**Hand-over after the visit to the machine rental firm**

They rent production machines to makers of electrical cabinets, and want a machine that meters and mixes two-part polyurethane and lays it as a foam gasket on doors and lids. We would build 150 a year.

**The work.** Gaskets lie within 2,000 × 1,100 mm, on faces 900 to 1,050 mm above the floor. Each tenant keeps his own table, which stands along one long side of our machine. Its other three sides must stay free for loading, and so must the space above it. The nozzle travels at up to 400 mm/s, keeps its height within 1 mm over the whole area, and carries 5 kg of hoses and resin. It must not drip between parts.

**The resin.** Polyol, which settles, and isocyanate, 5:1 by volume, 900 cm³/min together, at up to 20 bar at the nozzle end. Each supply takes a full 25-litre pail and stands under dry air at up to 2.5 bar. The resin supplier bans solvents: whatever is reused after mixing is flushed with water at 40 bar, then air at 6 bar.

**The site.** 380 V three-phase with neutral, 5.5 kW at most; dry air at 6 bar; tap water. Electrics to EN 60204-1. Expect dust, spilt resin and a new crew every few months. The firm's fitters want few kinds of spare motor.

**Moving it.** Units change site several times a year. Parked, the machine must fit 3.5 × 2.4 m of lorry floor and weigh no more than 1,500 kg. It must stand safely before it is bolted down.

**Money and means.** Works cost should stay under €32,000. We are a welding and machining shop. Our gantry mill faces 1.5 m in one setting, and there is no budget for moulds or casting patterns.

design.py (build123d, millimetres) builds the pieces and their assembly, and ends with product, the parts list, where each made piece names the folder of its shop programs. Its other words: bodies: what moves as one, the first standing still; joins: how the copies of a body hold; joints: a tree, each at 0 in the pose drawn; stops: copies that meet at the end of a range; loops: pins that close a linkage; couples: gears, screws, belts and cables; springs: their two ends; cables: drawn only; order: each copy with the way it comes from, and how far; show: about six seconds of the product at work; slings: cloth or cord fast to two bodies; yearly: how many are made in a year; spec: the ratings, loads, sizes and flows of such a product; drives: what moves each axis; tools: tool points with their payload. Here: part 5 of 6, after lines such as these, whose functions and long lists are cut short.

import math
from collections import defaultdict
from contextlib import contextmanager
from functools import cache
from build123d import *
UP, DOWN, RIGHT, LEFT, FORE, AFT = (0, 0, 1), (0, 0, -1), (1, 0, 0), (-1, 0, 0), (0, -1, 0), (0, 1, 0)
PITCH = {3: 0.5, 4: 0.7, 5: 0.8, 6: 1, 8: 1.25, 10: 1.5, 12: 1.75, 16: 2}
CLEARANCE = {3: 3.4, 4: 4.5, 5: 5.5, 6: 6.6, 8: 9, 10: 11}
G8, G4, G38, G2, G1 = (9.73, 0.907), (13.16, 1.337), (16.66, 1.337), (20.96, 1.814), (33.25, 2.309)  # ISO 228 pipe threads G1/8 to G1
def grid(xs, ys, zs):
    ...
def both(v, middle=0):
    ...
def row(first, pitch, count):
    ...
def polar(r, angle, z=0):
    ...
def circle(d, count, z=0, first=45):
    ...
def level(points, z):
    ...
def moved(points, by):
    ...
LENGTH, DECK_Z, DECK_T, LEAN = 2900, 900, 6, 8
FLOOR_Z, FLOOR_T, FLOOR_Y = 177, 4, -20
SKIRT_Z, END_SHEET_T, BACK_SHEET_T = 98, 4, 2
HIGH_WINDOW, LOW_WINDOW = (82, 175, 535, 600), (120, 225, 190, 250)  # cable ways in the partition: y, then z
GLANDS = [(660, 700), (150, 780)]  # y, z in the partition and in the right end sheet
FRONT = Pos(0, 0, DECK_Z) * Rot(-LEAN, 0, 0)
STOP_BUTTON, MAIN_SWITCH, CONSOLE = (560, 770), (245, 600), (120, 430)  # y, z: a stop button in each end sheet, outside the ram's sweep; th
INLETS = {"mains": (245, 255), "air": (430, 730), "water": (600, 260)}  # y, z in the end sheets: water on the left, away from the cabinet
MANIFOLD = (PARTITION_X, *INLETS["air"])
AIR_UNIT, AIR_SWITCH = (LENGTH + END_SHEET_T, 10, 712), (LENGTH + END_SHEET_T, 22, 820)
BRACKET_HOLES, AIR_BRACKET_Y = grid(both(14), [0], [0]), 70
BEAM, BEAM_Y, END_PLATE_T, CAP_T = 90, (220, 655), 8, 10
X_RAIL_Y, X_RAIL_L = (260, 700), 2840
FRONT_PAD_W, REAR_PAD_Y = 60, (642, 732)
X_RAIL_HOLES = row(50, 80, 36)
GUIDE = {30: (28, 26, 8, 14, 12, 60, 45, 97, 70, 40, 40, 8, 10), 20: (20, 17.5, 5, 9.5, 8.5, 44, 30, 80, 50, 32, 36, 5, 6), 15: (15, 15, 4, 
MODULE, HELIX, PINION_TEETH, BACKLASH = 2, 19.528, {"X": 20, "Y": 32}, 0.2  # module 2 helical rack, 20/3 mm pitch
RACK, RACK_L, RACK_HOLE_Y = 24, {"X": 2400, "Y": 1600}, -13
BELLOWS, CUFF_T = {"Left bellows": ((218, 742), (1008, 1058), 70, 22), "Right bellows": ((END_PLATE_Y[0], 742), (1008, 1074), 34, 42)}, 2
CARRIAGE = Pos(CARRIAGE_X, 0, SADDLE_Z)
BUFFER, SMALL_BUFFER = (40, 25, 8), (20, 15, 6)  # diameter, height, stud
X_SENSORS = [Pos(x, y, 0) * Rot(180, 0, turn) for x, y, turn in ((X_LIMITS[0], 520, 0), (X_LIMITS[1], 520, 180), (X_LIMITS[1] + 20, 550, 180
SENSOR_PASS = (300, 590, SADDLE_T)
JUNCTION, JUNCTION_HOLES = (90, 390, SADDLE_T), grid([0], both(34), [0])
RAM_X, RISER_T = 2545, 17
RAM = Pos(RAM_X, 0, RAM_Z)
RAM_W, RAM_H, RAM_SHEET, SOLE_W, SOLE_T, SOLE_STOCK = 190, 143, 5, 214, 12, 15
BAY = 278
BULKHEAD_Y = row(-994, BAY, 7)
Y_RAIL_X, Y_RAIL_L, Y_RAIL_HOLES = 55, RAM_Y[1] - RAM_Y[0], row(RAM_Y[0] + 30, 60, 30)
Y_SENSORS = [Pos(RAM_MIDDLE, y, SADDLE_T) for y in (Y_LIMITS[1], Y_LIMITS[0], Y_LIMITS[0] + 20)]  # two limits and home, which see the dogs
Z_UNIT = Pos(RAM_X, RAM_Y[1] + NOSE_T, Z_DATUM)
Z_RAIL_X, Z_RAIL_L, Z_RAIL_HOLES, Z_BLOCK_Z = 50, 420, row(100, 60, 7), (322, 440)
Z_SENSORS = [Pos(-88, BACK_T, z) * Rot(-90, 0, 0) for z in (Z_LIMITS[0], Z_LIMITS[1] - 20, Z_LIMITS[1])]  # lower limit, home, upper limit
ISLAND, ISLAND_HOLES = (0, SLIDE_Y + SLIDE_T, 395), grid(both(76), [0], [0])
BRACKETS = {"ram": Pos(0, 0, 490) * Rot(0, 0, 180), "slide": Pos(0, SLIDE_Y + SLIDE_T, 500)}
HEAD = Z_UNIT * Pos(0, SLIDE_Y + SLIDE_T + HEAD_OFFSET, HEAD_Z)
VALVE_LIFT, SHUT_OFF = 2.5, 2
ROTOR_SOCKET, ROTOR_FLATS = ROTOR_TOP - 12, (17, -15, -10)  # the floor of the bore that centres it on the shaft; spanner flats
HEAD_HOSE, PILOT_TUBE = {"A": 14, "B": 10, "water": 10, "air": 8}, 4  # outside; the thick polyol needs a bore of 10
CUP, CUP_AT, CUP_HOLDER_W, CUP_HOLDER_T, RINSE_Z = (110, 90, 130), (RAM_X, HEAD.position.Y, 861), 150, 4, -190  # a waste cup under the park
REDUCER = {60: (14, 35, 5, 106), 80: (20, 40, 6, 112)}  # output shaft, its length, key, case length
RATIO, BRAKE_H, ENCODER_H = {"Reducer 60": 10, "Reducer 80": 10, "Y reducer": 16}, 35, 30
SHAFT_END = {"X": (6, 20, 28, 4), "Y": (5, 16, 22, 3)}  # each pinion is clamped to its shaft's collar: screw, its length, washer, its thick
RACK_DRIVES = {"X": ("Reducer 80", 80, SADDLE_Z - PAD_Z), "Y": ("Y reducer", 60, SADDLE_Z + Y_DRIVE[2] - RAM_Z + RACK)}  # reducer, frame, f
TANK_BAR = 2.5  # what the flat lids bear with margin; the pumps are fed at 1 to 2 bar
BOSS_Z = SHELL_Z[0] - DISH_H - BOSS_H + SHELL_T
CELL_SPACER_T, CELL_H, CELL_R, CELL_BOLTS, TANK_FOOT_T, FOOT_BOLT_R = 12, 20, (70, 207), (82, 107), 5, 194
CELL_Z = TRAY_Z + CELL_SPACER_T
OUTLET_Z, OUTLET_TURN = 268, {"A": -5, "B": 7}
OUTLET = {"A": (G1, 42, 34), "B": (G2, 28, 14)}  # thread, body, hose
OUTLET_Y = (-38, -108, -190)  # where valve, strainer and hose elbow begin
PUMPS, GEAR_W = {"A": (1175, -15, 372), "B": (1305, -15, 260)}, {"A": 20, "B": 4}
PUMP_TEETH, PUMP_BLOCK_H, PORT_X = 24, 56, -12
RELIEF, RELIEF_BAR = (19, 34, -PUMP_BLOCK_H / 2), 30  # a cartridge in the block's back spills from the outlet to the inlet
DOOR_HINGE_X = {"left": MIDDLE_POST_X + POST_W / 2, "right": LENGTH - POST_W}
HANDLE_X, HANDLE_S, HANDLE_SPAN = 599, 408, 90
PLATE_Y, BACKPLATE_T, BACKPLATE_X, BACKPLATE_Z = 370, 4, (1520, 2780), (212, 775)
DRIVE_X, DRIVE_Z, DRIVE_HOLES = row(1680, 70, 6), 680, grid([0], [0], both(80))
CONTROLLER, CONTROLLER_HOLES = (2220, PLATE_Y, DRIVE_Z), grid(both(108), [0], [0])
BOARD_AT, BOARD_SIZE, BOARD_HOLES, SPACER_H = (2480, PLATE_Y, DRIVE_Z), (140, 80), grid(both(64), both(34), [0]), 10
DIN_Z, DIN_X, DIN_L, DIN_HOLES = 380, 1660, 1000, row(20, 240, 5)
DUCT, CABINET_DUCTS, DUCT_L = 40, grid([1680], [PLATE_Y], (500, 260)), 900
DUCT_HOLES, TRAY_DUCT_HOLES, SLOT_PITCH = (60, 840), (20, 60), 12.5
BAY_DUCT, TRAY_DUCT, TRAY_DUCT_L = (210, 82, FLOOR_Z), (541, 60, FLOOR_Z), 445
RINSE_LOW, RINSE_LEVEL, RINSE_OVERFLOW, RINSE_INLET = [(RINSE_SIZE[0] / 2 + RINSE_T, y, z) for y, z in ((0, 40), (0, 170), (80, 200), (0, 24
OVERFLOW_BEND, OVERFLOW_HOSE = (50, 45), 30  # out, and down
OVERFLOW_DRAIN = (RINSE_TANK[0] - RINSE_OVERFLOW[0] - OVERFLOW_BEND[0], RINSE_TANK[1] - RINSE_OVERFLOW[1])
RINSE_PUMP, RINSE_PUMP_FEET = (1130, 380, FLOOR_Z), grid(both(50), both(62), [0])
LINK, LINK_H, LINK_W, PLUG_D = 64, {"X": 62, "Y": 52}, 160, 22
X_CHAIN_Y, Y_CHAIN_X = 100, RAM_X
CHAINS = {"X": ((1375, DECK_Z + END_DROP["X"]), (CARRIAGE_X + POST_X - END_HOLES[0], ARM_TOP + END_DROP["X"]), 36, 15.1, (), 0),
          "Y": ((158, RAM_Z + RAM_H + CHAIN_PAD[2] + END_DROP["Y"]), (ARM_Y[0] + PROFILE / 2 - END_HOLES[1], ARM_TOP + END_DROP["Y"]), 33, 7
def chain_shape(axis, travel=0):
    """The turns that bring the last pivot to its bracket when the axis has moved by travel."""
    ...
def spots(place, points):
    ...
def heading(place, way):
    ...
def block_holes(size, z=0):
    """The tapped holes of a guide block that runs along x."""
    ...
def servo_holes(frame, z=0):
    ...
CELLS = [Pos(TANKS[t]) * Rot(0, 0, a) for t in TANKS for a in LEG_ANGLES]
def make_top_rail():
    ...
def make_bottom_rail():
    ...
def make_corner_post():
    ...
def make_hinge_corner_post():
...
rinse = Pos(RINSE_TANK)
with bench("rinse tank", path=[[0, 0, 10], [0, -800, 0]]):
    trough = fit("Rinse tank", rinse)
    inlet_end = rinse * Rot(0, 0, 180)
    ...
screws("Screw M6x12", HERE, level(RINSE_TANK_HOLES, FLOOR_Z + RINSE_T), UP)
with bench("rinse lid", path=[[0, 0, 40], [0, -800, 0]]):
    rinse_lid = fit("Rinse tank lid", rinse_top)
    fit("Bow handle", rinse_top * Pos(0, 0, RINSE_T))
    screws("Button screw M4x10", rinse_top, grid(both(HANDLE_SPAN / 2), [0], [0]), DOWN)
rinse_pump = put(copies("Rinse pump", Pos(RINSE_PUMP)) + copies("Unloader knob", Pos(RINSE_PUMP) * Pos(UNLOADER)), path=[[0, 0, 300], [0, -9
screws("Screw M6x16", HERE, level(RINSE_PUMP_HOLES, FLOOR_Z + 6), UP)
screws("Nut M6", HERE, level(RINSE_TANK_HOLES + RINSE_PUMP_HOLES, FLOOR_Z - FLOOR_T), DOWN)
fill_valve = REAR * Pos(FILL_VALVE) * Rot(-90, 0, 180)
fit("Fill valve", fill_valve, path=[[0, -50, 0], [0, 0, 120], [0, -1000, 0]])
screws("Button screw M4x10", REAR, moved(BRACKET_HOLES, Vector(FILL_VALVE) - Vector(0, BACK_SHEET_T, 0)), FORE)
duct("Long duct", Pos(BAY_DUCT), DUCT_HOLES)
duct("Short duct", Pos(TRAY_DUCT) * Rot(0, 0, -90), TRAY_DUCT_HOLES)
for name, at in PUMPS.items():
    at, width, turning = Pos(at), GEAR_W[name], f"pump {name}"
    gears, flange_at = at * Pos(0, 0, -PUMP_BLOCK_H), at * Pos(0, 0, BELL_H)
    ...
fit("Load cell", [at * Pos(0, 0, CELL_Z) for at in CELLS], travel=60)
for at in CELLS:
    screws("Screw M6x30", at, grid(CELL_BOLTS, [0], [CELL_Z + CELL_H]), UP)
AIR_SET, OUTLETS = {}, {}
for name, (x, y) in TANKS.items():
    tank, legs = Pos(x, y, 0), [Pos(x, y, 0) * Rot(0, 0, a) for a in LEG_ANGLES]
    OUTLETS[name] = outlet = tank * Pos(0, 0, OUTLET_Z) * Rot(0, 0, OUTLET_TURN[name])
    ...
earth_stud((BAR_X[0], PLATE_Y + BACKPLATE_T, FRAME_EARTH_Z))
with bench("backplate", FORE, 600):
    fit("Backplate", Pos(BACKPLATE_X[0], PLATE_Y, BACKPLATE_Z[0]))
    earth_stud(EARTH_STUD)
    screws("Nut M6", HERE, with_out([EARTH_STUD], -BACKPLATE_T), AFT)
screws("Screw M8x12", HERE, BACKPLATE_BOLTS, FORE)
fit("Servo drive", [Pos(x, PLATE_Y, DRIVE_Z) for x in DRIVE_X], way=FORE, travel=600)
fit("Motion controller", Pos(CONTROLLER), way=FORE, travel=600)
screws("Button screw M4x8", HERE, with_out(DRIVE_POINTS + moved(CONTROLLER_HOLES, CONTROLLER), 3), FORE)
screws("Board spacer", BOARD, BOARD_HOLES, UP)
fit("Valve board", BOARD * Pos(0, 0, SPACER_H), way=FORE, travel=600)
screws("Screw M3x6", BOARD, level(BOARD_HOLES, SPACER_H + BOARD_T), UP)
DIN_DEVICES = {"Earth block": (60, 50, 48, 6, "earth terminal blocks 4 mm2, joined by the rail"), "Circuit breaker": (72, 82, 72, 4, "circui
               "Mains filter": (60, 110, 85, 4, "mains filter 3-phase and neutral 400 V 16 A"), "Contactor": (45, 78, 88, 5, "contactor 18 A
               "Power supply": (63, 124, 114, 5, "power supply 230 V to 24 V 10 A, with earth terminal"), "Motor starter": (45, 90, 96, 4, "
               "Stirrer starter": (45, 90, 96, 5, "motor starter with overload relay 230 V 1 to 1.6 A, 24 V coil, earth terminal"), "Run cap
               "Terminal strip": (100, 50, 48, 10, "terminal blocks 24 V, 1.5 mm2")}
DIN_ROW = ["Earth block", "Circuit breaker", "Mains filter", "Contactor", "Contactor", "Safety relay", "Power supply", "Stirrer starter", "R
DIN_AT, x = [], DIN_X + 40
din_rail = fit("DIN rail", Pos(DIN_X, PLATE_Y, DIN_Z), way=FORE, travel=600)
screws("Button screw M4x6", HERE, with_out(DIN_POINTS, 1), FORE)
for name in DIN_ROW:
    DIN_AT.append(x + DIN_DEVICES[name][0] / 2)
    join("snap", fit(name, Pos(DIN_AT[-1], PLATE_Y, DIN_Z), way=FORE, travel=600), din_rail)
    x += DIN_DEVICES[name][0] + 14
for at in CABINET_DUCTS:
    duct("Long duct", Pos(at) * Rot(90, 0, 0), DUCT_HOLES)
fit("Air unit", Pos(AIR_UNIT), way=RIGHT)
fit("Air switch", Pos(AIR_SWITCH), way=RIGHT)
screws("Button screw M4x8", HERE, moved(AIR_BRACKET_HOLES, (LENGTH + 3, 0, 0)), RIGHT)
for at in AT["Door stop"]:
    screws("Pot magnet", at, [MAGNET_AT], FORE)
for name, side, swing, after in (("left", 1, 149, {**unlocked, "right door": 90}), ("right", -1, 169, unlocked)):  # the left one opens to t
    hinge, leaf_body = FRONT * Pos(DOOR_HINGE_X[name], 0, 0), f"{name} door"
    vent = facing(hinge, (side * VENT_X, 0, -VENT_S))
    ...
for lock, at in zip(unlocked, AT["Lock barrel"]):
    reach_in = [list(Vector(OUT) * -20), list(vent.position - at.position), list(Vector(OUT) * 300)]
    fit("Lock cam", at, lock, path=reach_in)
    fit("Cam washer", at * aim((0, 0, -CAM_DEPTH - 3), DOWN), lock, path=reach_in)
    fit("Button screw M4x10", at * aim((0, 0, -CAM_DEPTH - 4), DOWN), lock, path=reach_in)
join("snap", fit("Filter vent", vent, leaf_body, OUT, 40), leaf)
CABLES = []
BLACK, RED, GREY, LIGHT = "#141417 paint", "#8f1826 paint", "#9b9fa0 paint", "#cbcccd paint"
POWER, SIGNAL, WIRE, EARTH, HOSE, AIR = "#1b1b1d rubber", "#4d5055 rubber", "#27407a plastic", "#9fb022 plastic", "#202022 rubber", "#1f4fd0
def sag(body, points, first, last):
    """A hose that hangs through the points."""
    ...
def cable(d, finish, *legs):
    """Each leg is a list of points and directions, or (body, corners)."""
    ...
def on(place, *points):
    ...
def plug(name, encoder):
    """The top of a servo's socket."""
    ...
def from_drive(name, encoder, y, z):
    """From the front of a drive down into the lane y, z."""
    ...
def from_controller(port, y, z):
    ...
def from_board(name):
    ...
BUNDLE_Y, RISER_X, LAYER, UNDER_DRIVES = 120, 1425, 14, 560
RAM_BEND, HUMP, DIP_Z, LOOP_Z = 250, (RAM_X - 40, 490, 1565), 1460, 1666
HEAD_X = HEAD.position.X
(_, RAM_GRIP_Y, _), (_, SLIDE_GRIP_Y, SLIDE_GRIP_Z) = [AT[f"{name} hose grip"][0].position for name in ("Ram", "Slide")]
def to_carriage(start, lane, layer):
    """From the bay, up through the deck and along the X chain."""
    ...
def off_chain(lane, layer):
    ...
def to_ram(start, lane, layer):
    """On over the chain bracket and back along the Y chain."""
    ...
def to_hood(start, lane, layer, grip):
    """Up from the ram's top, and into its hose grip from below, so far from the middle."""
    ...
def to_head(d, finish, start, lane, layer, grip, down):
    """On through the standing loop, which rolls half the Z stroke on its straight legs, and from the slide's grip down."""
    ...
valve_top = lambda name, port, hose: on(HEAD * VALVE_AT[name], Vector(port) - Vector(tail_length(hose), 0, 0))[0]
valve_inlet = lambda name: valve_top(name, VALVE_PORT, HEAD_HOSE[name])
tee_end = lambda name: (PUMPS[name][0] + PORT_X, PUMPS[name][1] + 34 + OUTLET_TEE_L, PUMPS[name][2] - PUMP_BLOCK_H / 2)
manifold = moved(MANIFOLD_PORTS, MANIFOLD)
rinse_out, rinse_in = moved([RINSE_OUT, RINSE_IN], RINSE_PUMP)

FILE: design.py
(xa, _, za), (xb, yb, zb) = tee_end("A"), tee_end("B")
beside_head = lambda x, y, z: tuple(HEAD.position + Vector(x, y, z))
to_head(HEAD_HOSE["A"], HOSE, [tee_end("A"), (xa, BUNDLE_Y + 8, za), (xa, BUNDLE_Y + 8, 750)], 8, -1, 67, [beside_head(66, -14, 240), valve_inlet("A")])
to_head(HEAD_HOSE["B"], HOSE, [tee_end("B"), (xb, yb + 40, zb), (xb, BUNDLE_Y - 19, 710)], -19, -1, -70, [beside_head(-66, -12, 240), valve_inlet("B")])
to_head(HEAD_HOSE["water"], HOSE, [rinse_out, (rinse_out[0], 500, rinse_out[2]), (rinse_out[0], 500, 780), (rinse_out[0], BUNDLE_Y + 23, 780)], 23, -1, 83, [beside_head(76, 24, 250), valve_inlet("water")])
to_head(8, AIR, [manifold[0], (1340, *manifold[0][1:]), (1340, BUNDLE_Y - 6, manifold[0][2])], -6, -1, ISLAND_INLET[0], on(Z_UNIT * Pos(ISLAND), ISLAND_INLET))
x, y, z = from_board("outputs")
to_head(7, SIGNAL, [(x, y, z), (x, BUNDLE_Y - 19, z), (x, BUNDLE_Y - 19, UNDER_DRIVES)], -19, 0, ISLAND_PLUG[0], on(Z_UNIT * Pos(ISLAND), ISLAND_PLUG))
for encoder, (d, finish) in enumerate(((8, POWER), (6, SIGNAL))):
    lane = 10 - 10 * encoder
    to_head(d, finish, from_drive("mixer", encoder, BUNDLE_Y + lane, UNDER_DRIVES), lane, 0, 41 + 12 * encoder, [plug("mixer", encoder)])
    lane, (x, y, z) = 20 + 10 * encoder, plug("Z", encoder)
    legs, corners = to_hood(from_drive("Z", encoder, BUNDLE_Y + lane, UNDER_DRIVES), lane, 0, x - RAM_X)
    cable(d, finish, *legs, ("ram", [*corners, (x, RAM_GRIP_Y, 1740), (x, y, 1740), (x, y, z)]))
    for name, lane, turn_x in (("X", 20 - 10 * encoder, 2402 + 9 * encoder), ("Y", -10 * encoder, 2420 + 9 * encoder)):
        (x, y, z), start = plug(name, encoder), off_chain(lane, 1)
        cable(d, finish, *to_carriage(from_drive(name, encoder, BUNDLE_Y + lane, UNDER_DRIVES + LAYER), lane, 1), ("carriage", [start, (turn_x, *start[1:]), (turn_x, y - 70, start[2]), (x, y, 1450), (x, y, z)]))
rise = [Vector(Y_CHAIN_X + 4.5, RAM_BEND, CHAINS["Y"][0][1] - 2), Vector(HUMP) + Vector(4.5, 0, -2)]
slope = rise[1] - rise[0]
for k in (0.3, 0.72):
    tie = Location(Plane(origin=rise[0] + slope * k, x_dir=slope.cross(Vector(0, -slope.Z, slope.Y)), z_dir=slope))
    cable(2, "white plastic", ("ram", on(tie, (0, 14, 0), (30, 14, 0), (30, -14, 0), (-30, -14, 0), (-30, 14, 0), (-1, 14, 0))))
(x, y, z), start = on(junction, JUNCTION_TRUNK)[0], off_chain(-29, 1)
cable(6, SIGNAL, *to_carriage(from_controller(0, BUNDLE_Y - 29, UNDER_DRIVES + LAYER), -29, 1), ("carriage", [start, (2438, *start[1:]), (2438, 300, start[2]), (x, y - 25, 1500), (x, y - 25, z), (x, y, z)]))
ram_ports = spots(ram_junction, JUNCTION_PORTS)
legs, start = to_ram(from_controller(1, BUNDLE_Y - 29, UNDER_DRIVES), -29, 0)
cable(6, SIGNAL, *legs, ("ram", [start, (start[0], 420, start[2]), (ram_ports[1][0], 640, ram_ports[1][2]), ram_ports[1]]))

# ---- Home and limit switches, pilot air
ports = spots(Pos(JUNCTION) * Rot(0, 0, 90), JUNCTION_PORTS)
for k, (under, above) in enumerate(zip(X_SENSORS, Y_SENSORS)):
    (px, py, pz), (hx, hy, _) = ports[2 * k], moved([SENSOR_PASS], polar(6, 120 * k))[0]
    lead, out = on(under, *grid([0], (6, 24) if k else (-6, -30), [9]))
    cable(3, POWER, ("carriage", on(CARRIAGE, lead, out, (hx, hy, out[2] - 12 - 4 * k), (hx, hy, 26), (hx, py, 26), (119, py, 32), (119, py, 62), (px, py, 62), (px, py, pz))))
    (px, py, pz), (x, y, z) = ports[2 * k + 1], on(above, (-6, 0, 13))[0]
    cable(3, POWER, ("carriage", on(CARRIAGE, (x, y, z), (200 - 5 * k, y, z), (200 - 5 * k, py + 5, z), (119, py + 5, 36), (119, py + 5, 76), (px, py, 76), (px, py, pz))))
    (x, y, z), (px, py, pz) = on(Z_UNIT * Z_SENSORS[k], (-6, 0, 5 + 4 * k))[0], ram_ports[2 * k]
    cable(3, POWER, ("ram", [(x, y, z), (x - 13, y, z), (x - 13, y, 1570 + 4 * k), (x - 13, py - 20, 1570 + 4 * k), (x - 13, py - 20, 1448), (px, py - 20, 1436), (px, py - 20, pz), (px, py, pz)]))
outlets = spots(Z_UNIT * Pos(ISLAND), ISLAND_OUTLETS)
for name, (x, y, z), drop, wide in (("B", outlets[0], 16, 100), ("air", outlets[1], 30, 106), ("water", outlets[4], 30, 106), ("A", outlets[5], 16, 100)):
    (px, py, pz), side = valve_top(name, VALVE_AIR, PILOT_TUBE), HEAD_X + math.copysign(wide, x - HEAD_X)
    cable(PILOT_TUBE, AIR, ("slide", [(x, y, z), (x, y, z - drop), (side, y, z - drop), (side, py, z - 80), (px, py, pz + 40), (px, py, pz)]))
for k, (px, py, pz) in enumerate(on(cylinder_at, (34.5, 0, 8), (34.5, 0, 26))):
    x, y, z = outlets[2 + k]
    cable(PILOT_TUBE, AIR, ("slide", [(x, y, z), (x, y, z - 56 + 12 * k), (px + 28 - 12 * k, y, z - 56 + 12 * k), (px + 28 - 12 * k, py, pz), (px, py, pz)]))
(x, y, z), (px, py, pz) = on(Z_UNIT * Pos(ISLAND), ISLAND_PURGE)[0], valve_inlet("air")
cable(HEAD_HOSE["air"], AIR, ("slide", [(x, y, z), (x - 28, y, z), (x - 28, py, z), (px, py, z), (px, py, pz)]))

# ---- Resin, water and air in the bay
SUCTION = {"A": [(466, -515, 255), (579, -560, 215), (690, -607, 165), (819, -637, 135), (932, -635, 140), (1032, -594, 175), (1105, -520, 225), (1150, -397, 290), (1163, -248, 335)],
           "B": [(1059, -495, 218), (1167, -506, 182), (1249, -494, 165), (1295, -420, 165), (1306, -288, 190)]}
for name, finish in (("A", HOSE), ("B", "stainless steel")):
    (x, y, z), hose = PUMPS[name], OUTLET[name][2]
    ends = on(OUTLETS[name], (FERRULE_X[1], HOSE_BEND_Y, 0)), [(x + PORT_X, y - 34 - tail_length(hose), z - PUMP_BLOCK_H / 2)]
    cable(hose, finish, sag("base", ends[0] + SUCTION[name] + ends[1], heading(OUTLETS[name], RIGHT), AFT))
    end, out = on(AIR_SET[name], (32, 0, 0), (62, 0, 0))
    x, y, z = manifold[1 + (name == "A")]
    way = [(out[0], out[1], 745), (out[0], y, 745), (1250, y, z)] if name == "A" else [(out[0], -130, 640), (1075, 150, 330), (1075, 260, 450), (1075, y, z)]
    cable(8, AIR, ("base", [end, out, *way, (x, y, z)]))
inside, outside = LENGTH + END_SHEET_T - 12, LENGTH + END_SHEET_T + 22
cable(8, AIR, ("base", [(inside, *INLETS["air"]), (MANIFOLD[0] + 14, *INLETS["air"])]))
(x, y, z), switch = moved([(57, 34, 0)], AIR_UNIT)[0], moved(grid((110, 65), [0], [-33]), AIR_SWITCH)
cable(8, AIR, ("base", [(x, y, z), (x, y + 30, z), (switch[0][0], y + 30, z), (*switch[0][:2], z + 30), switch[0]]))
cable(8, AIR, ("base", [switch[1], (*switch[1][:2], 758), (switch[1][0], INLETS["air"][0], INLETS["air"][1]), (outside, *INLETS["air"])]))
fill = on(fill_valve, (-20, -48, 20), (-20, -170, 20), (20, -48, 20), (20, -170, 20))
(suction, level_switch), (x, y, z) = on(rinse, *moved([RINSE_LOW, RINSE_LEVEL], (22, 0, 0))), on(inlet_end, Vector(RINSE_INLET) + Vector(22, 0, 0))[0]
cable(10, AIR, ("base", [(12 - END_SHEET_T, *INLETS["water"]), (fill[1][0], *INLETS["water"]), fill[1], fill[0]]))
cable(10, AIR, ("base", [fill[2], fill[3], (fill[3][0], 700, fill[3][2]), (x - 70, 600, z), (x - 70, y, z), (x, y, z)]))
cable(16, HOSE, sag("base", [suction, rinse_in], RIGHT, RIGHT))
cable(OVERFLOW_HOSE, HOSE, ("base", [(*OVERFLOW_DRAIN, overflow.position.Z - OVERFLOW_BEND[1]), (*OVERFLOW_DRAIN, FLOOR_Z - 15)]))  # on to the floor drain

# ---- Pump servos
for name, lane, over in (("pump A", 150, 700), ("pump B", 120, 600)):
    for encoder, (d, finish) in enumerate(((8, POWER), (6, SIGNAL))):
        (x, y, z), lane_y, lane_z = plug(name, encoder), lane + 13 * encoder, UNDER_DRIVES - LAYER
        cable(d, finish, ("base", [*from_drive(name, encoder, lane_y, lane_z), (x, lane_y, lane_z), (x, lane_y, over + 20 * encoder), (x, y, over + 20 * encoder), (x, y, z)]))


def terminal(device, pole, upper):
    """The mouth of a terminal of the rail's devices, counted from the left."""
    w, h, d, poles, _ = DIN_DEVICES[DIN_ROW[device]]
    return DIN_AT[device] + (pole + 0.5) * w / poles - w / 2, PLATE_Y - 0.72 * d + 2, DIN_Z + (h / 2 - 8) * (1 if upper else -1)


EARTH_BLOCK, BREAKER, FILTER, CONTACTOR_1, CONTACTOR_2, SAFETY, SUPPLY, STIRRER_STARTER, CAPACITOR, RINSE_STARTER, WEIGHING, FIELD_STRIP = range(len(DIN_ROW))
lanes = iter(grid([0], row(LOW_WINDOW[0] + 10, 12, 8), row(LOW_WINDOW[2] + 12, 12, 4)))


def field(d, finish, corners, device, pole):
    """From the bay through the partition's low window to a lower terminal."""
    (_, y, z), (tx, ty, tz) = next(lanes), terminal(device, pole, False)
    cable(d, finish, ("base", [*corners, (1400, y, z), (tx, y, z), (tx, ty - 3.6 * d, z), (tx, ty - 3.6 * d, tz), (tx, ty, tz)]))


lead = on(gearbox, (160, 0, 3))[0]
field(7, POWER, [lead, (*lead[:2], 865), (lead[0], -42, 865), (lead[0], -42, 700), (lead[0] + 60, 140, 640), (560, 150, 240), (1330, 175, 215)], STIRRER_STARTER, 0)
x, y, z = moved([RINSE_LEAD], RINSE_PUMP)[0]
field(8, POWER, [(x, y, z), (x, y, z + 40), (x + 60, 250, z + 40), (1340, 220, 260)], RINSE_STARTER, 0)

for k, (x, y, z) in enumerate(p for at in AT["Pressure sensor"] for p in on(at, (0, 0, 60))):
    field(4, SIGNAL, [(x, y, z), (x, y, z + 20), (x + 30, 170, z + 20), (1350, 170, 240)], FIELD_STRIP, k)
end, out = on(AIR_SET["A"], (0, 41, -16), (0, 41, -60))
field(4, SIGNAL, [end, (*out[:2], 860), (out[0] - 20, -30, 860), (out[0] - 20, -30, 760), (130, 130, 700), (130, 130, 190), (1330, 130, 190)], FIELD_STRIP, 2)
end, out = on(fill_valve, (-40, 0, 20), (-70, 0, 20))
field(4, SIGNAL, [end, out, (out[0], 760, 186), (1370, 760, 186), (1370, 300, 200)], FIELD_STRIP, 3)
x, y, z = level_switch
field(4, SIGNAL, [level_switch, (x + 40, y, z), (x + 40, 250, 186), (1330, 250, 186)], FIELD_STRIP, 7)
for k, at in enumerate(CELLS):
    (end, out), side = on(at, (CELL_R[0], 0, CELL_Z + 10), (CELL_R[0] - 55, 0, CELL_Z + 10)), -1 if k < 3 else 1
    slot, z, lane = TRAY_DUCT[1] - SLOT_PITCH * (20 + 2 * (k % 3)), FLOOR_Z + 13 + 6 * (k % 3), BAY_DUCT[1] + 6 * side
    x = BAY_DUCT[0] + SLOT_PITCH * (round((TRAY_DUCT[0] - BAY_DUCT[0]) / SLOT_PITCH) + (side < 0) * -1)
    field(3, "#b3202a plastic", [end, out, (TRAY_DUCT[0] + 140 * side, slot, z), (x, slot, z), (x, lane, z), (1330, lane, z)], WEIGHING, k)


def to_duct(point, upper, above):
    """Down or up to the nearest slot of a cabinet duct, and into it."""
    x0, y, z = CABINET_DUCTS[not upper]
    x = x0 + SLOT_PITCH * min(max(round((point[0] - x0) / SLOT_PITCH), 1), DUCT_L // SLOT_PITCH - 1)
    return [(point[0], point[1], z + 45 * (1 if above else -1)), (x, y - 19, z + 45 * (1 if above else -1))]


def from_terminal(device, pole, upper):
    x, y, z = terminal(device, pole, upper)
    return [(x, y, z), (x, y - 14, z), *to_duct((x, y - 14), upper, not upper)]


def from_front(point):
    """From a plug that looks at the doors, into the upper duct."""
    x, y, z = point
    out = min(y - 14, PLATE_Y - 50)
    return [(x, y, z), (x, out, z), (x - 25, out, z - 20), *to_duct((x - 25, out), True, True)]


def duct_wire(finish, a, b, upper):
    """A lead between two ends, along a duct."""
    z = CABINET_DUCTS[not upper][2] - 9 + 3 * (len(CABLES) % 7)
    along = [(*a[-1][:2], z), (*b[-1][:2], z)]
    cable(3, finish, ("base", [*a, *along[:1 + (a[-1][0] != b[-1][0])], *b[::-1]]))


# Supply rails
#   380 V 3P+N, 16 A, all four poles through: inlet, lockable main switch, breaker with 30 mA trip, filter. The phases go on through two contactors in series.
#   Protective earth: from the inlet to the earth block, which carries nothing else; from there to the studs of frame and backplate, each drive, the power supply and both starters' motor leads.
#   220 V, two drives a phase, behind the contactors: six servo drives of 17 A peak (X draws 14.4 A peak and Y 8.4 A; Z, mixer, pumps A and B are limited to 2.8 A).
#   220 V behind the contactors: motor starters for the stirrer (1.1 A) and the rinse pump (4.8 A), each overload relay set to its motor's current.
#   The stirrer's auxiliary winding ends on its starter's spare terminal, which the run capacitor feeds from the switched phase.
#   24 V 10 A from the power supply, ahead of the contactors: controller, safety relay, weighing module and fan. The valve board gets it through the safety relay.
# Drivers and inputs
#   Each servo: an 8 mm motor lead, whose earth core also earths the member that carries it, and a 6 mm encoder lead to its drive; the drives hang on the controller's bus. The Z lead also carries the brake pair.
#   Valve board: six solenoids of the valve island by a 7 mm multicore, and the Z brake (0.3 A); its inputs come from the controller.
#   Nine proximity switches: two junction boxes, each with a 6 mm multicore to the controller.
#   Six load cells: weighing module. Pressure transmitters, tank switch, level switch, fill valve, air switch and selectors: field terminals, each wired to the controller.
#   Console socket: the console's link to the controller; its stop and reset buttons and the work area's light curtain to the safety relay.
#   Two stop buttons in series: safety relay, which drops both contactors, the drives' safe-torque-off inputs and the valve board, and resets only if both mirror contacts have closed.
#   The Z brake then sets, the needle valves spring shut, and the shut-off's valve falls back to hold the coasting rotor off its seat.
wall, (y, z), (switch_y, switch_z) = LENGTH + END_SHEET_T - 14, INLETS["mains"], MAIN_SWITCH
switch_x, duct_end = LENGTH - SWITCH_BLOCK[2] + 12, CABINET_DUCTS[0][0] + DUCT_L - 20
cable(12, POWER, ("base", [(wall, y, z + 6), (switch_x, y, z + 6), (switch_x, switch_y, switch_z - SWITCH_BLOCK[1] / 2)]))
duct_wire(EARTH, [(wall, y, z - 8), (duct_end, y, z - 8), *to_duct((duct_end, y), False, True)], from_terminal(EARTH_BLOCK, 2, False), False)
for pole, lug_at in enumerate(AT["Earth lug"][::-1]):
    (x, y, z), (behind, end) = terminal(EARTH_BLOCK, pole, False), on(lug_at, Vector(EARTH_LUG_END) + Vector(25, 0, 0), EARTH_LUG_END)
    cable(3, EARTH, ("base", [(x, y, z), (x, y - 20, z), (behind[0], y - 20, behind[2]), behind, end]))
link = lambda finish, a, b, upper: duct_wire(finish, from_terminal(*a, upper), from_terminal(*b, upper), upper)
drive_plug = lambda x, inlet, up=0: from_front(Vector(x, PLATE_Y, DRIVE_Z + up) + Vector(inlet))
NEUTRAL, COIL, MIRROR, AUXILIARY = 3, 3, 4, 3  # poles
for pole, y in enumerate(row(switch_y - 18, 12, 4)):
    finish, top = WIRE if pole == NEUTRAL else POWER, switch_z + SWITCH_BLOCK[1] / 2
    duct_wire(finish, [(switch_x, y, top), (switch_x, y, top + 20), (duct_end, y, top + 20), *to_duct((duct_end, y), True, True)], from_terminal(BREAKER, pole, True), True)
    link(finish, (BREAKER, pole), (FILTER, pole), False)  # the current goes down through one device and up through the next
for pole in range(3):
    link(POWER, (FILTER, pole), (CONTACTOR_1, pole), True)
    link(POWER, (CONTACTOR_1, pole), (CONTACTOR_2, pole), False)
for k, x in enumerate(DRIVE_X):
    for finish, source, inlet, up in ((POWER, (CONTACTOR_2, k % 3), DRIVE_POWER, 0), (WIRE, (FILTER, NEUTRAL), DRIVE_POWER, -8), (EARTH, (EARTH_BLOCK, k), DRIVE_POWER, 8), (SIGNAL, (SAFETY, 4), DRIVE_STO, 0)):
        duct_wire(finish, from_terminal(*source, True), drive_plug(x, inlet, up), True)
for k, (load, source) in enumerate(((SUPPLY, FILTER), (STIRRER_STARTER, CONTACTOR_2), (RINSE_STARTER, CONTACTOR_2))):
    link(POWER, (source, k), (load, 0), True)
    link(WIRE, (FILTER, NEUTRAL), (load, 1), True)
    link(EARTH, (EARTH_BLOCK, 3 + k), (load, DIN_DEVICES[DIN_ROW[load]][3] - 1), False)  # the last pole is the earth terminal, apart from the neutral's
for k, pole in enumerate((0, AUXILIARY)):
    link(POWER, (STIRRER_STARTER, pole), (CAPACITOR, k), False)
for a, b, upper in (((SAFETY, 0), (CONTACTOR_1, COIL), True), ((SAFETY, 1), (CONTACTOR_2, COIL), True), ((SUPPLY, 2), (SAFETY, 2), True), ((SUPPLY, 3), (WEIGHING, 0), True),
                    ((SAFETY, 2), (CONTACTOR_1, MIRROR), False), ((CONTACTOR_1, MIRROR), (CONTACTOR_2, MIRROR), True), ((CONTACTOR_2, MIRROR), (SAFETY, 3), False)):
    link(SIGNAL, a, b, upper)
from_port = lambda k: [p := tuple(Vector(CONTROLLER) + Vector(CONTROLLER_PORTS[k])), (*p[:2], p[2] - 25), to_duct(p, True, True)[1]]
for port, sources in ((2, [(SUPPLY, 2)]), (3, [(FIELD_STRIP, pole) for pole in range(8)]), (4, [(WEIGHING, 3), (STIRRER_STARTER, 2), (RINSE_STARTER, 2), (SAFETY, 5)])):
    for source in sources:
        duct_wire(SIGNAL, from_port(port), from_terminal(*source, True), True)
for a, b in ((from_terminal(SAFETY, 3, True), from_front(from_board("supply"))), (from_port(5), from_front(from_board("inputs"))), (from_front(from_board("brake")), drive_plug(DRIVE_X[2], DRIVE_MOTOR, 12))):
    duct_wire(SIGNAL, a, b, True)
for upper, end in ((True, from_port(6)), (False, from_terminal(SAFETY, 1, False))):
    y, z = CONSOLE[0], CONSOLE[1] + (6 if upper else -6)
    duct_wire(SIGNAL, [(wall, y, z), (duct_end, y, z), *to_duct((duct_end, y), upper, True)], end, upper)
bus = [Vector(x, PLATE_Y, DRIVE_Z) + Vector(DRIVE_BUS) for x in DRIVE_X] + [Vector(CONTROLLER) + Vector(-82.5, -50, 45)]
for a, b in zip(bus, bus[1:]):
    cable(5, "#6b3fa0 plastic", ("base", [a + Vector(0, 0, 8), (a.X, a.Y - 25, a.Z + 8), (b.X, a.Y - 25, b.Z - 8), b - Vector(0, 0, 8)]))
contacts = [on(at, (0, 12, 48), (0, 12, 80), (0, -12, 48), (0, -12, 80)) for at in AT["Contact block"]]
cable(5, SIGNAL, ("base", [*contacts[0][:2], (contacts[0][1][0], *GLANDS[0]), (contacts[1][3][0], *GLANDS[0]), *contacts[1][:1:-1]]))
(x, y, z), (stop_x, stop_y, stop_z) = terminal(SAFETY, 0, False), contacts[1][1]
cable(5, SIGNAL, ("base", [*contacts[1][:2], (stop_x, stop_y - 60, stop_z), (stop_x, stop_y - 60, 195), (x, stop_y - 60, 195), (x, y - 20, 195), (x, y - 20, z), (x, y, z)]))
x, y, z = terminal(FIELD_STRIP, 6, False)
cable(4, SIGNAL, ("base", [(AIR_SWITCH[0] + 88, AIR_SWITCH[1] + 20, AIR_SWITCH[2]), (AIR_SWITCH[0] + 88, *GLANDS[1]), (2830, *GLANDS[1]), (2830, y - 20, z), (x, y - 20, z), (x, y, z)]))
door_inside = lambda x, s: on(FRONT, (DOOR_HINGE_X["left"] + x, 62, -s))[0]
for k, (lead, device, pole) in enumerate(((contacts[2][:2], FIELD_STRIP, 4), (contacts[3][:2], FIELD_STRIP, 5), (on(FAN, (-40, 30, 0), (-40, 30, -20)), SUPPLY, 2))):
    (x, y, z), edge, s = terminal(device, pole, False), 24 + 6 * k, 520 if device == SUPPLY else 330
    cable(4, WIRE, ("left door", [*lead, door_inside(edge, s), door_inside(edge, s + 40)]), ("base", [door_inside(edge, 630), door_inside(edge, 660), (1540, 100 - 6 * k, 190), (x, 100 - 6 * k, 190), (x, y - 15, 190), (x, y - 15, z), (x, y, z)]))

BEAD = 4
for side in (-1, 1):
    for y in row(BULKHEAD_Y[0], BAY / 2, 13):
        cable(BEAD, RED, ("ram", spots(RAM, grid([side * (RAM_W + BEAD) / 2], both(15, y), [SOLE_T + BEAD / 2]))))
for x in row(213, 168, 16):
    cable(BEAD, BLACK, ("base", grid(both(16, x), [X_RAIL_Y[0] - (FRONT_PAD_W + BEAD) / 2], [DECK_Z + BEAM + BEAD / 2])))



SHOW_X, SHOW_Y, SHOW_Z, CORNER = (-704, -128), (320, 704), -170, 64
FREE_PIVOTS = {"X": (0, 13, 30, 33, 36), "Y": (20, 30, 31, 32, 33)}


def chain_pose(axis, travel):
    """The pivots' angles when the loop has rolled on with the axis."""
    now, drawn = chain_shape(axis, travel), chain_shape(axis)
    return {pivot_name(axis, k): round(a - b, 3) for k, (a, b) in enumerate(zip(now, drawn)) if k not in FREE_PIVOTS[axis]}

def show():
    (x0, x1), (y0, y1), c = SHOW_X, SHOW_Y, CORNER
    bead = [(x0 + c, y0), (x0, y0 + c), (x0, y1 - c), (x0 + c, y1), (x1 - c, y1), (x1, y1 - c), (x1, y0 + c), (x1 - c, y0)]
    steps, here, turning = [], (0, 0), {"stirrer": 0, "mixer": 0, "pump A": 0, "pump B": 0}

    def step(seconds, dosing, mixing=False, **move):
        for name, rate in (("stirrer", 324), ("mixer", -720 * (dosing or mixing)), ("pump A", 360 * dosing), ("pump B", 330 * dosing)):
            turning[name] += rate * seconds
        steps.append({"move": {**move, **{k: round(v, 1) for k, v in turning.items()}}, "seconds": round(seconds, 3), "steady": True})

    def travel(points, dosing):
        nonlocal here
        for goal in points:
            count = math.ceil(max(abs(b - a) for a, b in zip(here, goal)) / LINK)
            for k in range(1, count + 1):
                x, y = [round(a + (b - a) * k / count, 1) for a, b in zip(here, goal)]
                step(math.dist(here, goal) / count / 450, dosing, X=x, Y=y, **chain_pose("X", x), **chain_pose("Y", y))
            here = goal

    travel(bead[-1:], False)
    step(0.5, False, True, Z=SHOW_Z)
    step(0.1, False, True, **{"valve A": VALVE_LIFT, "valve B": VALVE_LIFT})
    travel(bead, True)
    step(0.2, False, **{"valve A": 0, "valve B": 0})  # the mixer stands still before its rotor is seated
    step(0.1, False, **{"shut-off": -SHUT_OFF})
    step(0.5, False, Z=0)
    travel([(0, 0)], False)
    step(0.5, False, Z=RINSE_Z)
    step(0.1, False, **{"shut-off": 0})
    for name in ("water", "air"):  # rinse into the waste cup, and blow dry
        step(0.2, False, True, **{f"valve {name}": VALVE_LIFT})
        step(0.1, False, True, **{f"valve {name}": 0})
    step(0.5, False, Z=0)
    return steps


# ======================================================================== the list of pieces

STEEL, SHEET, STAINLESS, ALUMINIUM = "mild steel S235", "steel DC01", "stainless steel 304", "aluminium 6061-T6"
MADE = {
    (STEEL, BLACK): ["Top rail", "Bottom rail", "Corner post", "Hinge corner post", "Middle post", "Hinge middle post", "Top cross", "Bottom cross", "Foot plate", "Deck", "Floor", "Left end sheet", "Right end sheet", "Back sheet",
                     "Partition", "Pump plate", "Pump stay", "Backplate bar", "Door stop", "Guide beam", "Beam cap", "Front pad", "Left rear pad", "Right rear pad", "End plate", "Guard", "Stop plate", "Tray front", "Tray left", "Tray right",
                     "Tray floor", "Cell spacer", "Saddle", "Deck strip", "Guard bar", "Cup holder"],
    (STEEL, "blackened steel"): ["X motor plate", "Stop lug", "Riser", "Y stop", "Y dog", "Dog", "Pedestal base", "Pedestal", "Pedestal top", "Centring ring"],
    (STEEL, RED): ["Ram sole", "Ram side", "Ram top", "Bulkhead", "Nose plate", "Gusset", "Chain pad"],
    (SHEET, GREY): ["Carriage cover", "Hood side", "Hood front"], (SHEET, LIGHT): ["Left door", "Right door", "Door lip"], (STEEL, LIGHT): ["Hinge bar"], ("galvanised steel DX51D", "zinc steel"): ["Backplate", "Hose bracket"],
    (ALUMINIUM, "#18181b aluminium"): ["Y motor foot", "Y motor plate", "Pump bracket"],
    (ALUMINIUM, "aluminium"): ["Z back plate", "Z motor plate", "Z foot plate", "Z spacer", "Nut housing", "Z slide", "Head housing", "Lantern", "Valve piston", "Valve cap"],
    ("aluminium 6063-T6", "aluminium"): ["Chain post", "Chain arm", "Chain cross"],
    (STAINLESS, "stainless steel"): ["Mixing body", "Mixing chamber", "Quill", "Valve body", "Seal gland", "Valve needle", "Valve spring", "Tank shell", "Tank bottom", "Outlet boss", "Tank flange", "Lid A", "Lid B", "Lid handle",
                                     "Tank leg", "Leg cap", "Tank foot", "Stirrer shaft", "Paddle", "Rinse tank", "Rinse tank end", "Rinse inlet end", "Rinse tank lid"],
    ("stainless steel 420", "stainless steel"): ["Mixer shaft", "Mixing rotor"],
    ("FR4", "green"): ["Valve board"],
}
PIECES = {name: {"folder": name.lower().replace(" ", "_"), "material": material, "finish": finish} for (material, finish), names in MADE.items() for name in names}


def threads(male, size, points, way, length):
    d, pitch = size if isinstance(size, tuple) else (size, PITCH[size])
    return [{"male": male, "d": d, "pitch": pitch, "from": list(p), "to": list(Vector(p) + Vector(way) * length)} for p in points]


def stud(size, length, at=(0, 0, 0), way=DOWN):
    return threads(True, size, [at], way, length)


def holes(size, length, points=((0, 0, 0),), way=UP):
    return threads(False, size, points, way, length)


def bought(name, what, finish, grams=None, threads=None, **more):
    PIECES[name] = {"bought": what, "finish": finish, **({"grams": grams} if grams else {}), **({"threads": threads} if threads else {}), **more}


# threads between made pieces
PIECES["Mixing body"]["threads"], PIECES["Mixing chamber"]["threads"] = holes(CHAMBER_THREAD, 10), stud(CHAMBER_THREAD, 9 - CHAMBER_NECK[2], (0, 0, 9))
PIECES["Mixing rotor"]["threads"], PIECES["Mixer shaft"]["threads"] = holes(6, 12, [(0, 0, ROTOR_SOCKET)], DOWN), stud(6, 8, (0, 0, ROTOR_SOCKET - 2))
PIECES["Valve body"]["threads"] = holes(GLAND_THREAD, 6, [(0, 0, GLAND_TOP)], DOWN) + holes(CAP_THREAD, 11, [(0, 0, VALVE_TOP)], DOWN)
PIECES["Valve cap"]["threads"] = stud(CAP_THREAD, 7, (0, 0, VALVE_TOP - 2.5)) + holes(5, CAP_TOP - SPRING_TOP, [(0, 0, SPRING_TOP)])
PIECES["Seal gland"]["threads"] = stud(GLAND_THREAD, 5.5, (0, 0, GLAND_TOP))
PIECES["Valve needle"]["threads"], PIECES["Valve piston"]["threads"] = stud(3, 9, (0, 0, NEEDLE_TOP)), holes(3, 10, [(0, 0, STEM_Z[0])])

BRIGHT, PLASTIC, DARK = "stainless steel", "#17171a plastic", "blackened steel"
for name in AT:
    for kind, standard in (("Screw ", "ISO4762 "), ("Button screw ", "ISO7380 "), ("Set screw ", "ISO4026 "), ("Nut M", "ISO4032 M"), ("Washer ", "ISO7089 ")):
        if name.startswith(kind):
            bought(name, name.replace(kind, standard), BRIGHT, material=STAINLESS)
bought("Levelling screw", "ISO4017 M16x40", "zinc steel")
bought("Foot bolt", "ISO4017 M8x40", BRIGHT, material=STAINLESS)
bought("Dowel", "ISO2338 6x20", "steel")
bought("E-clip", "DIN6799 12", DARK)
bought("Key", "parallel key DIN 6885 A 5 x 5 x 40", "steel", 8)
bought("T-nut", "T-slot nut, slot 8, M5", "zinc steel", 9, holes(5, 8, [(0, 0, -2)], DOWN))
bought("Profile cap", "end cap for 40 x 40 profile", PLASTIC, 6, material="PA6")
bought("Board spacer", "hexagon spacer M3 x 10, male-female", "brass", 2, stud(3, 5) + holes(3, 7, [(0, 0, SPACER_H)], DOWN))
bought("Buffer", "rubber buffer 40 x 25, M8 stud", "black rubber", 60, stud(8, 11))
bought("Small buffer", "rubber buffer 20 x 15, M6 stud", "black rubber", 10, stud(6, 9))
bought("Lid O-ring", "ORING 310x4", "black rubber", material="rubber FKM")
bought("Piston O-ring", "ORING 20x2.5", "black rubber", material="rubber NBR")
bought("Stem O-ring", "ORING 9.5x2", "black rubber", material="rubber NBR")
bought("Mixer seal", "high-pressure rotary seal 10 x 20 x 7, FKM with a backed PTFE lip, 50 bar", "black rubber", 4, material="rubber FKM")
bought("Needle guide", "PTFE guide ring 3 x 9.5 x 3", "white plastic", 0.4, material="PTFE")
bought("Quill bush", "PTFE-lined plain bush 40 x 44 x 30, ISO 3547", "bronze", 58)
bought("Stirrer seal", "pressure lip seal 20 x 35 x 6, FKM, 10 bar", "black rubber", 8, material="rubber FKM")
for name, size in (("Needle O-ring", "3x4"), ("Valve O-ring", "10x2"), ("Chamber O-ring", "25x1.5")):
    bought(name, f"ORING {size}", "black rubber", material="rubber FKM")
for ring in ("inner", "outer"):
    bought(f"Bearing 6000 {ring} ring", "BEARING 6000", "steel")
    bought(f"Bearing 6003 {ring} ring", "BEARING 6003", "steel")
    bought(f"Support bearing {ring} ring", "BF12 floating support with its 6000 bearing", "steel", 6 if ring == "inner" else 13)
    bought(f"Thrust bearing {ring} ring", "BK12 fixed support with a matched pair of 7001 angular-contact bearings", "steel", 14 if ring == "inner" else 40)
bought("Fixed support", PIECES["Thrust bearing outer ring"]["bought"], DARK, 330)
bought("Floating support", PIECES["Support bearing outer ring"]["bought"], DARK, 280)
bought("Locknut", "bearing locknut M12 x 1", DARK, 22, holes((12, 1), 14))
bought("Ball screw", "ball screw 16 x 10, C5, with flanged nut", "steel", 560, stud((12, 1), 16, (0, 0, FIXED_BEARING_Z + 32)))
bought("Ball nut", PIECES["Ball screw"]["bought"], "steel", 230)
for axis, size, length, rail_grams, block_grams in (("X", 30, X_RAIL_L, 4.47, 880), ("Y", 20, Y_RAIL_L, 2.21, 300), ("Z", 15, Z_RAIL_L, 1.45, 180)):
    what = f"linear guide size {size}, rail {length} long, preloaded blocks with wipers" + " and metal scrapers" * (axis == "Y")
    bought(f"{axis} rail", what, "steel", round(rail_grams * length))
    bought(f"{axis} block", what, "steel", block_grams, holes(GUIDE[size][11], GUIDE[size][12], block_holes(size, GUIDE[size][6]), DOWN))
for axis, (_, frame, _) in RACK_DRIVES.items():
    screw, _, across, t = SHAFT_END[axis]
    bought(f"{axis} rack", f"helical rack module 2, 24 x 24 x {RACK_L[axis]}, hardened and ground", "#55565a steel", 4 * RACK_L[axis])
    bought(f"{axis} pinion", f"helical pinion module 2, {PINION_TEETH[axis]} teeth, bore {REDUCER[frame][0]}, hardened", DARK, {"X": 280, "Y": 690}[axis])
    bought(f"{axis} end washer", f"shaft end washer {CLEARANCE[screw]} x {across} x {t}", DARK, round(across ** 2 * t / 170))
for size, rating, grams in (("400 W", "1.27 N m, 2.8 A", (850, 300, 150)), ("750 W", "2.39 N m, 4.8 A", (1750, 620, 230))):
    what = f"AC servo motor 220 V {size}, {rating}, 3000 rpm (5000 at most), 17-bit encoder"
    for part, finish, mass in zip(("", " rotor", " encoder"), ("aluminium", "steel", PLASTIC), grams):
        bought(f"Servo {size}{part}", what, finish, mass)
bought("Servo brake", PIECES["Servo 400 W"]["bought"], BLACK, 450)  # spring-applied, 24 V
shaft_thread = lambda frame: holes(*SHAFT_THREAD[frame], [(0, 0, -REDUCER[frame][1])])
for kind in ("Reducer 60", "Y reducer"):
    what = f"planetary reducer size 60, {RATIO[kind]}:1, clamp hub"
    bought(f"{kind} flange", what, BLACK, 250, holes(5, 10, servo_holes(60)))
    bought(f"{kind} ring", what, "#cfc8b4 steel", 330)
    bought(f"{kind} adapter", what, BLACK, 160, holes(5, 11, servo_holes(60, REDUCER[60][3]), DOWN))
    bought(f"{kind} output", what, "steel", 320, shaft_thread(60))
    bought(f"{kind} input", what, "steel", 90)
what = "planetary reducer size 80, 10:1, clamp hub"
bought("Reducer 80", what, BLACK, 1400, holes(6, 12, circle(70, 4)) + holes(6, 13, servo_holes(80, REDUCER[80][3]), DOWN))
bought("Reducer 80 output", what, "steel", 750, shaft_thread(80))
bought("Reducer 80 input", what, "steel", 200)
bought("Coupling 14x10", "bellows coupling 30 x 34 with clamp hubs, bores 14 and 10", "aluminium", 55)
bought("Coupling 14x12", "backlash-free jaw coupling size 14, 30 x 35, spider 64 Shore D, 16 N m, keyed clamp hubs, bores 14 and 12", "aluminium", 45)
bought("Rack brush", "strip brush 12 x 25, nylon bristles in an aluminium holder, M4", "aluminium", 10, holes(4, 10, way=DOWN))
bought("Proximity switch", "inductive proximity switch 12 mm, range 4 mm, 24 V PNP", "#d9a514 plastic", 25)
bought("Sensor junction", "sensor distribution box, 6 x M8, 24 V", PLASTIC, 90)
bought("Oil manifold", "lubrication manifold, 6 outlets", "chrome", 160)
for axis, h in LINK_H.items():
    what = f"cable chain {h - 12} x 135, pitch {LINK}"
    bought(f"{axis} chain pivot", what, "#f0742c plastic", 5, material="acetal (POM)")
    bought(f"{axis} cable clamp", f"strain relief block {h - 12} x 135 for cable chain, with inserts to suit", "black rubber", 3 * h - 20, material="rubber EPDM")
    for part, grams in (("link", 2 * h), ("first end", 3 * h), ("last end", 3 * h)):
        bought(f"{axis} chain {part}", what, "#1e1e21 plastic", grams, material="PA6-GF30")
for name, ((y0, y1), _, count, depth) in BELLOWS.items():
    bought(name, f"way bellows of coated fabric, {y1 - y0} wide, {count} pleats {depth} deep", "#19191c fabric", 2200, material="fabric")
for carrier in BRACKETS:
    bought(f"{carrier.title()} hose grip", f"multi-cable strain relief with inserts to suit ({carrier})", "black rubber", 80, material="rubber EPDM")
what = "compact air cylinder 32 x 5, double acting"
bought("Shut-off cylinder", what, "aluminium", 130)
bought("Shut-off rod", what, "steel", 50, holes(6, 12, [(0, 0, ROD_TOP)], DOWN))
bought("Valve island", "valve island, six solenoid valves 24 V 2 W", "#30343a plastic", 520)
for hose in sorted(set(HEAD_HOSE.values())):
    bought(f"Hose tail {hose}", f"hose fitting M8 x 1 taper for {hose} mm hose", BRIGHT, 2 * hose, stud((8, 1), 6), material=STAINLESS)
bought("Air fitting", "push-in fitting M5 with sealing ring for 4 mm tube", "nickel", 4, stud(5, 5), material="brass C360")
bought("Pump relief valve", f"pressure relief cartridge M16 x 1.5 with FKM seals, set to {RELIEF_BAR} bar", BRIGHT, 75, stud((16, 1.5), 11), material=STAINLESS)
bought("Pressure sensor", "pressure transmitter 0-4 MPa, 24 V, G1/8", BRIGHT, 80, stud(G8, 6), material=STAINLESS)
for name, (thread, d, hose) in OUTLET.items():
    what, mass = f"gear metering pump {GEAR_W[name] * 0.15:g} cm3 a turn, packed shaft, bypass port", d ** 3 / 200
    bought(f"Pump {name} block", what, BRIGHT, 2500, [t for s in (-1, 1) for t in holes(G38, 12, [(PORT_X, s * 34, -PUMP_BLOCK_H / 2)], (0, -s, 0))] + holes((16, 1.5), 12, [RELIEF], FORE), material="stainless steel 420")
    bought(f"Pump {name} packing", what, "white plastic", 7, material="PTFE")
    for part, grams in (("gear plate", 12 * GEAR_W[name]), ("cover", 310), ("drive gear", 150), ("idler gear", 20 + 3 * GEAR_W[name])):
        bought(f"Pump {name} {part}", what, BRIGHT, grams, material="stainless steel 420")
    pipe, size = lambda male, y: threads(male, thread, [(0, y, 0)], AFT, 14), {"A": "G1", "B": "G1/2"}[name]
    bought(f"Outlet elbow {name}", f"street elbow G1 to {size}", BRIGHT, round(mass), stud(G1, 16, (0, 0, BOSS_Z - OUTLET_Z), UP) + pipe(False, OUTLET_Y[0]), material=STAINLESS)
    bought(f"Ball valve {name}", f"ball valve {size}", BRIGHT, round(1.2 * mass), pipe(True, OUTLET_Y[0]) + pipe(False, OUTLET_Y[1]), material=STAINLESS)
    bought(f"Valve lever {name}", f"ball valve {size}", BRIGHT if name == "A" else "#1d4fa8 plastic", round(0.3 * mass), material=STAINLESS)
    bought(f"Strainer {name}", f"strainer {size}, 60 mesh", BRIGHT, round(1.4 * mass), pipe(True, OUTLET_Y[1]) + pipe(False, OUTLET_Y[2]), material=STAINLESS)
    bought(f"Hose elbow {name}", f"90 degree hose fitting {size} with ferrule", BRIGHT, round(1.3 * mass), pipe(True, OUTLET_Y[2]), material=STAINLESS)
    bought(f"Outlet tee {name}", f"tee fitting G3/8, G1/8, for {HEAD_HOSE[name]} mm hose", BRIGHT, 90, stud(G38, 10) + holes(G8, 6, [(0, 9, 28)], FORE), material=STAINLESS)
    bought(f"Suction tail {name}", f"hose fitting G3/8 for {hose} mm hose", BRIGHT, round(0.6 * mass), stud(G38, 10), material=STAINLESS)
    bought(f"Filling plug {name}", f"screw plug {size}", BRIGHT, round(0.3 * mass), stud(thread, 12), material=STAINLESS)
bought("Load cell", "shear beam load cell 50 kg", BRIGHT, 430, holes(8, CELL_H, [(FOOT_BOLT_R, 0, 0)]))
bought("Slide valve", "sleeve vent valve G1/4", "#1c86c8 paint", 45, stud(G4, 9) + holes(G4, 9, [(0, 0, SLIDE_VALVE_H)], DOWN))
bought("Air elbow", "brass elbow G1/4", "brass", 40, stud(G4, 8, (0, 0, SLIDE_VALVE_H)) + stud(G4, 14, (8, 0, REGULATOR[2]), RIGHT))
bought("Regulator", "air regulator G1/4, 0-2 bar", "#d5d8dc paint", 150, holes(G4, 9, [(-18, 0, 0)], RIGHT) + [t for s in (-1, 1) for t in holes(G8, 8, [(0, s * 18, 0)], (0, -s, 0))])
bought("Regulator knob", PIECES["Regulator"]["bought"], "#3f74d6 plastic", 12)
bought("Gauge", "pressure gauge 40 mm, 0-4 bar", "chrome", 50, stud(G8, 7))
bought("Tank switch", "digital pressure switch 24 V", "#dcdcd8 plastic", 45, stud(G8, 7))
bought("Safety valve", f"safety valve G1/4, {TANK_BAR} bar", "brass", 60, stud(G4, 9))
bought("Relief valve", f"safety valve G1/8, {TANK_BAR} bar", "brass", 20, stud(G8, 7))
bought("Port plug", "screw plug G1/8", "nickel", 7, stud(G8, 7), material="brass C360")
bought("Drain plug", "screw plug M16 x 1 with sealing ring", BRIGHT, 25, stud((16, 1), 12), material=STAINLESS)
bought("Level switch", "optical level switch M16 x 1 with sealing ring, 24 V", BRIGHT, 40, stud((16, 1), 12), material=STAINLESS)
bought("Lid plug", "screw plug G1/4", BRIGHT, 15, stud(G4, 9), material=STAINLESS)
what = "induction motor 220 V 120 W with right-angle hollow-shaft gearhead 25:1"
bought("Stirrer gearmotor", what, "#27435e paint", 5600)
bought("Stirrer output", what, "steel", 600)
bought("Rinse pump", "high-pressure water pump with motor 220 V 750 W, 40 bar", "#2e3134 paint", 13000)
bought("Unloader knob", PIECES["Rinse pump"]["bought"], "#d8283c plastic", 30)
bought("Air manifold", "air manifold, three outlets, M16 x 1 bulkhead inlet", "aluminium", 90, stud((16, 1), 14, way=RIGHT))
bought("Fill valve", "solenoid water valve 24 V 5 W", "#b9bcc0 plastic", 220, holes(4, 10, BRACKET_HOLES))
bought("Bulkhead union", "bulkhead union M16 x 1 with sealing ring", BRIGHT, 35, stud((16, 1), 12), material=STAINLESS)
bought("Overflow elbow", "tank connector elbow M32 x 1.5 with sealing ring, bore 25", "#8d949c plastic", 40, stud((32, 1.5), 12), material="PP")
bought("Overflow nut", "plastic locknut M32 x 1.5", "#8d949c plastic", 4, holes((32, 1.5), 7), material="PP")
bought("Union nut", "nut M16 x 1", BRIGHT, 6, holes((16, 1), 5), material=STAINLESS)
bought("Cable gland", "cable gland M16 x 1.5 for 4 to 10 mm", PLASTIC, 7, stud((16, 1.5), 10), material="PA6")
bought("Gland nut", "locknut M16 x 1.5", PLASTIC, 2, holes((16, 1.5), 5), material="PA6")
for name in ("High cable entry", "Low cable entry"):
    bought(name, f"multi-cable grommet with inserts to suit ({name.split()[0].lower()})", "black rubber", 110, material="rubber EPDM")
bought("Earth lug", "ring terminal M6 for 4 mm2", "tin", 2, material="copper")
bought("Earth lock washer", "serrated lock washer DIN 6798 A6.4", "zinc steel", 0.4)
bought("Air unit", "filter-regulator G1/4 with bracket", "#dfe0e2 paint", 320)
bought("Air switch", "air pressure switch 24 V with bracket", "#d8d9d6 plastic", 240)
for name in ("Hinge frame leaf", "Hinge door leaf"):
    bought(name, "friction hinge 66 x 46, zinc, 2.5 N m", "#1b1b1d paint", 45)
bought("Bow handle", "bow handle, 90 centres, M4", "chrome", 70, holes(4, 10, grid(both(HANDLE_SPAN / 2), [0], [0])))
bought("Filter vent", "snap-in filter vent 134 x 134", "#e6e6e4 plastic", 130, holes(4, 12, level(FAN_HOLES, -14)), material="ABS")
bought("Cabinet fan", "fan 92 mm 24 V 3 W", PLASTIC, 95)

for collar, head, what, finish in (("Selector", "Selector knob", "selector switch 22 mm, two positions, 24 V", PLASTIC), ("Stop button", "Stop mushroom", "emergency stop button 22 mm, latching, 24 V", "#d01818 plastic")):
    bought(collar, what, "chrome", 25, stud((22, 1), 14))
    bought(head, what, finish, 12)
bought("Contact block", "mounting nut with two contacts 24 V 6 A", "#2b2e33 plastic", 35, holes((22, 1), 12))
bought("Lock barrel", "quarter-turn lock 19 mm", "chrome", 35, stud((19, 1), 24))
bought("Lock spindle", PIECES["Lock barrel"]["bought"], "chrome", 22, holes(4, 11, [(0, 0, -CAM_DEPTH - 2.9)]))
bought("Lock nut", "nut M19 x 1", "zinc steel", 7, holes((19, 1), 4))
bought("Lock cam", "cam for quarter-turn lock", "zinc steel", 16)
bought("Cam washer", "large washer ISO 7093, 4.3 x 12 x 1", "zinc steel", 0.8)
bought("Pot magnet", "neodymium pot magnet 13 x 18, M4 stud, 60 N", "zinc steel", 16, stud(4, 5))
bought("Mains inlet", "power inlet 3P+N+PE 400 V 32 A, M32", "#9da1a6 plastic", 180, stud((32, 1.5), 14))
bought("Console socket", "16-pole socket M32 for the console, 24 V", PLASTIC, 110, stud((32, 1.5), 14))
what = "main switch 4-pole 400 V 32 A, red and yellow, lockable, 22 mm centre mounting"
bought("Main switch", what, "#e8c514 plastic", 45, stud((22, 1), 14))
bought("Main switch handle", what, "#d01818 plastic", 35)
bought("Main switch block", "mounting nut with four main contacts 400 V 32 A", "#2b2e33 plastic", 210, holes((22, 1), 12))
bought("Waste cup", "throw-away mixing cup 1 litre", "white plastic", 45, material="PP")
bought("Inlet nut", "locknut M32 x 1.5", "nickel", 18, holes((32, 1.5), 7))
bought("Servo drive", "servo drive 220 V 750 W, 17 A peak, with safe torque off", "#2d3138 plastic", 1100)
bought("Motion controller", "six-axis motion controller 24 V, real-time Ethernet", "#8d949c paint", 1200)
bought("DIN rail", "top-hat rail 35 x 7.5, 1000 long", "zinc steel", 330)
for name, (w, h, d, _, what) in DIN_DEVICES.items():
    bought(name, what, "#d4d5d2 plastic", round(w * h * d / 1100, -1), material="PA6")
for name, length in (("Long duct", DUCT_L), ("Short duct", TRAY_DUCT_L)):
    bought(name, f"slotted wiring duct 40 x 40 x {length}", "#9b9ca0 plastic", round(0.2 * length), material="PVC")
    bought(name + " lid", f"lid for wiring duct 40 x {length}", "#a6a7ab plastic", round(0.08 * length), material="PVC")


if __name__ == "__main__":
    assembly = Compound(children=[
        *[at * make_foot_plate() for at in AT["Foot plate"]],  # Foot plate
        *[at * make_corner_post() for at in AT["Corner post"]],  # Corner post
        *[at * make_hinge_corner_post() for at in AT["Hinge corner post"]],  # Hinge corner post
        *[at * make_bottom_rail() for at in AT["Bottom rail"]],  # Bottom rail
        *[at * make_bottom_cross() for at in AT["Bottom cross"]],  # Bottom cross
        *[at * make_floor() for at in AT["Floor"]],  # Floor
        *[at * make_hinge_middle_post() for at in AT["Hinge middle post"]],  # Hinge middle post
        *[at * make_middle_post() for at in AT["Middle post"]],  # Middle post
        *[at * make_top_rail() for at in AT["Top rail"]],  # Top rail
        *[at * make_top_cross() for at in AT["Top cross"]],  # Top cross
        *[at * make_partition() for at in AT["Partition"]],  # Partition
        *[at * make_pump_plate() for at in AT["Pump plate"]],  # Pump plate
        *[at * make_pump_stay() for at in AT["Pump stay"]],  # Pump stay
        *[at * make_backplate_bar() for at in AT["Backplate bar"]],  # Backplate bar
        *[at * make_door_stop() for at in AT["Door stop"]],  # Door stop
        *[at * make_deck() for at in AT["Deck"]],  # Deck
        *[at * make_deck_strip() for at in AT["Deck strip"]],  # Deck strip
        *[at * make_left_end_sheet() for at in AT["Left end sheet"]],  # Left end sheet
        *[at * make_right_end_sheet() for at in AT["Right end sheet"]],  # Right end sheet
        *[at * make_back_sheet() for at in AT["Back sheet"]],  # Back sheet
        *[at * make_cup_holder() for at in AT["Cup holder"]],  # Cup holder
        *[at * make_guide_beam() for at in AT["Guide beam"]],  # Guide beam
        *[at * make_beam_cap() for at in AT["Beam cap"]],  # Beam cap
        *[at * make_stop_plate() for at in AT["Stop plate"]],  # Stop plate
        *[at * make_front_pad() for at in AT["Front pad"]],  # Front pad
        *[at * make_left_rear_pad() for at in AT["Left rear pad"]],  # Left rear pad
        *[at * make_right_rear_pad() for at in AT["Right rear pad"]],  # Right rear pad
        *[at * make_guard() for at in AT["Guard"]],  # Guard
        *[at * make_tray_left() for at in AT["Tray left"]],  # Tray left
        *[at * make_tray_right() for at in AT["Tray right"]],  # Tray right
        *[at * make_tray_front() for at in AT["Tray front"]],  # Tray front
        *[at * make_tray_floor() for at in AT["Tray floor"]],  # Tray floor
        *[at * make_cell_spacer() for at in AT["Cell spacer"]],  # Cell spacer
        *[at * make_hex_screw(16, 40) for at in AT["Levelling screw"]],  # Levelling screw
        *[at * make_guard_bar() for at in AT["Guard bar"]],  # Guard bar
        *[at * make_rail(30, X_RAIL_L, tuple(x - x_rail_start for x in X_RAIL_HOLES)) for at in AT["X rail"]],  # X rail
        *[at * make_cap_screw(8, 25) for at in AT["Screw M8x25"]],  # Screw M8x25
        *[at * make_rack("X") for at in AT["X rack"]],  # X rack
        *[at * make_cap_screw(6, 25) for at in AT["Screw M6x25"]],  # Screw M6x25
        *[at * make_buffer(*BUFFER) for at in AT["Buffer"]],  # Buffer
        *[at * make_guide_block(30) for at in AT["X block"]],  # X block
        *[at * make_end_plate() for at in AT["End plate"]],  # End plate
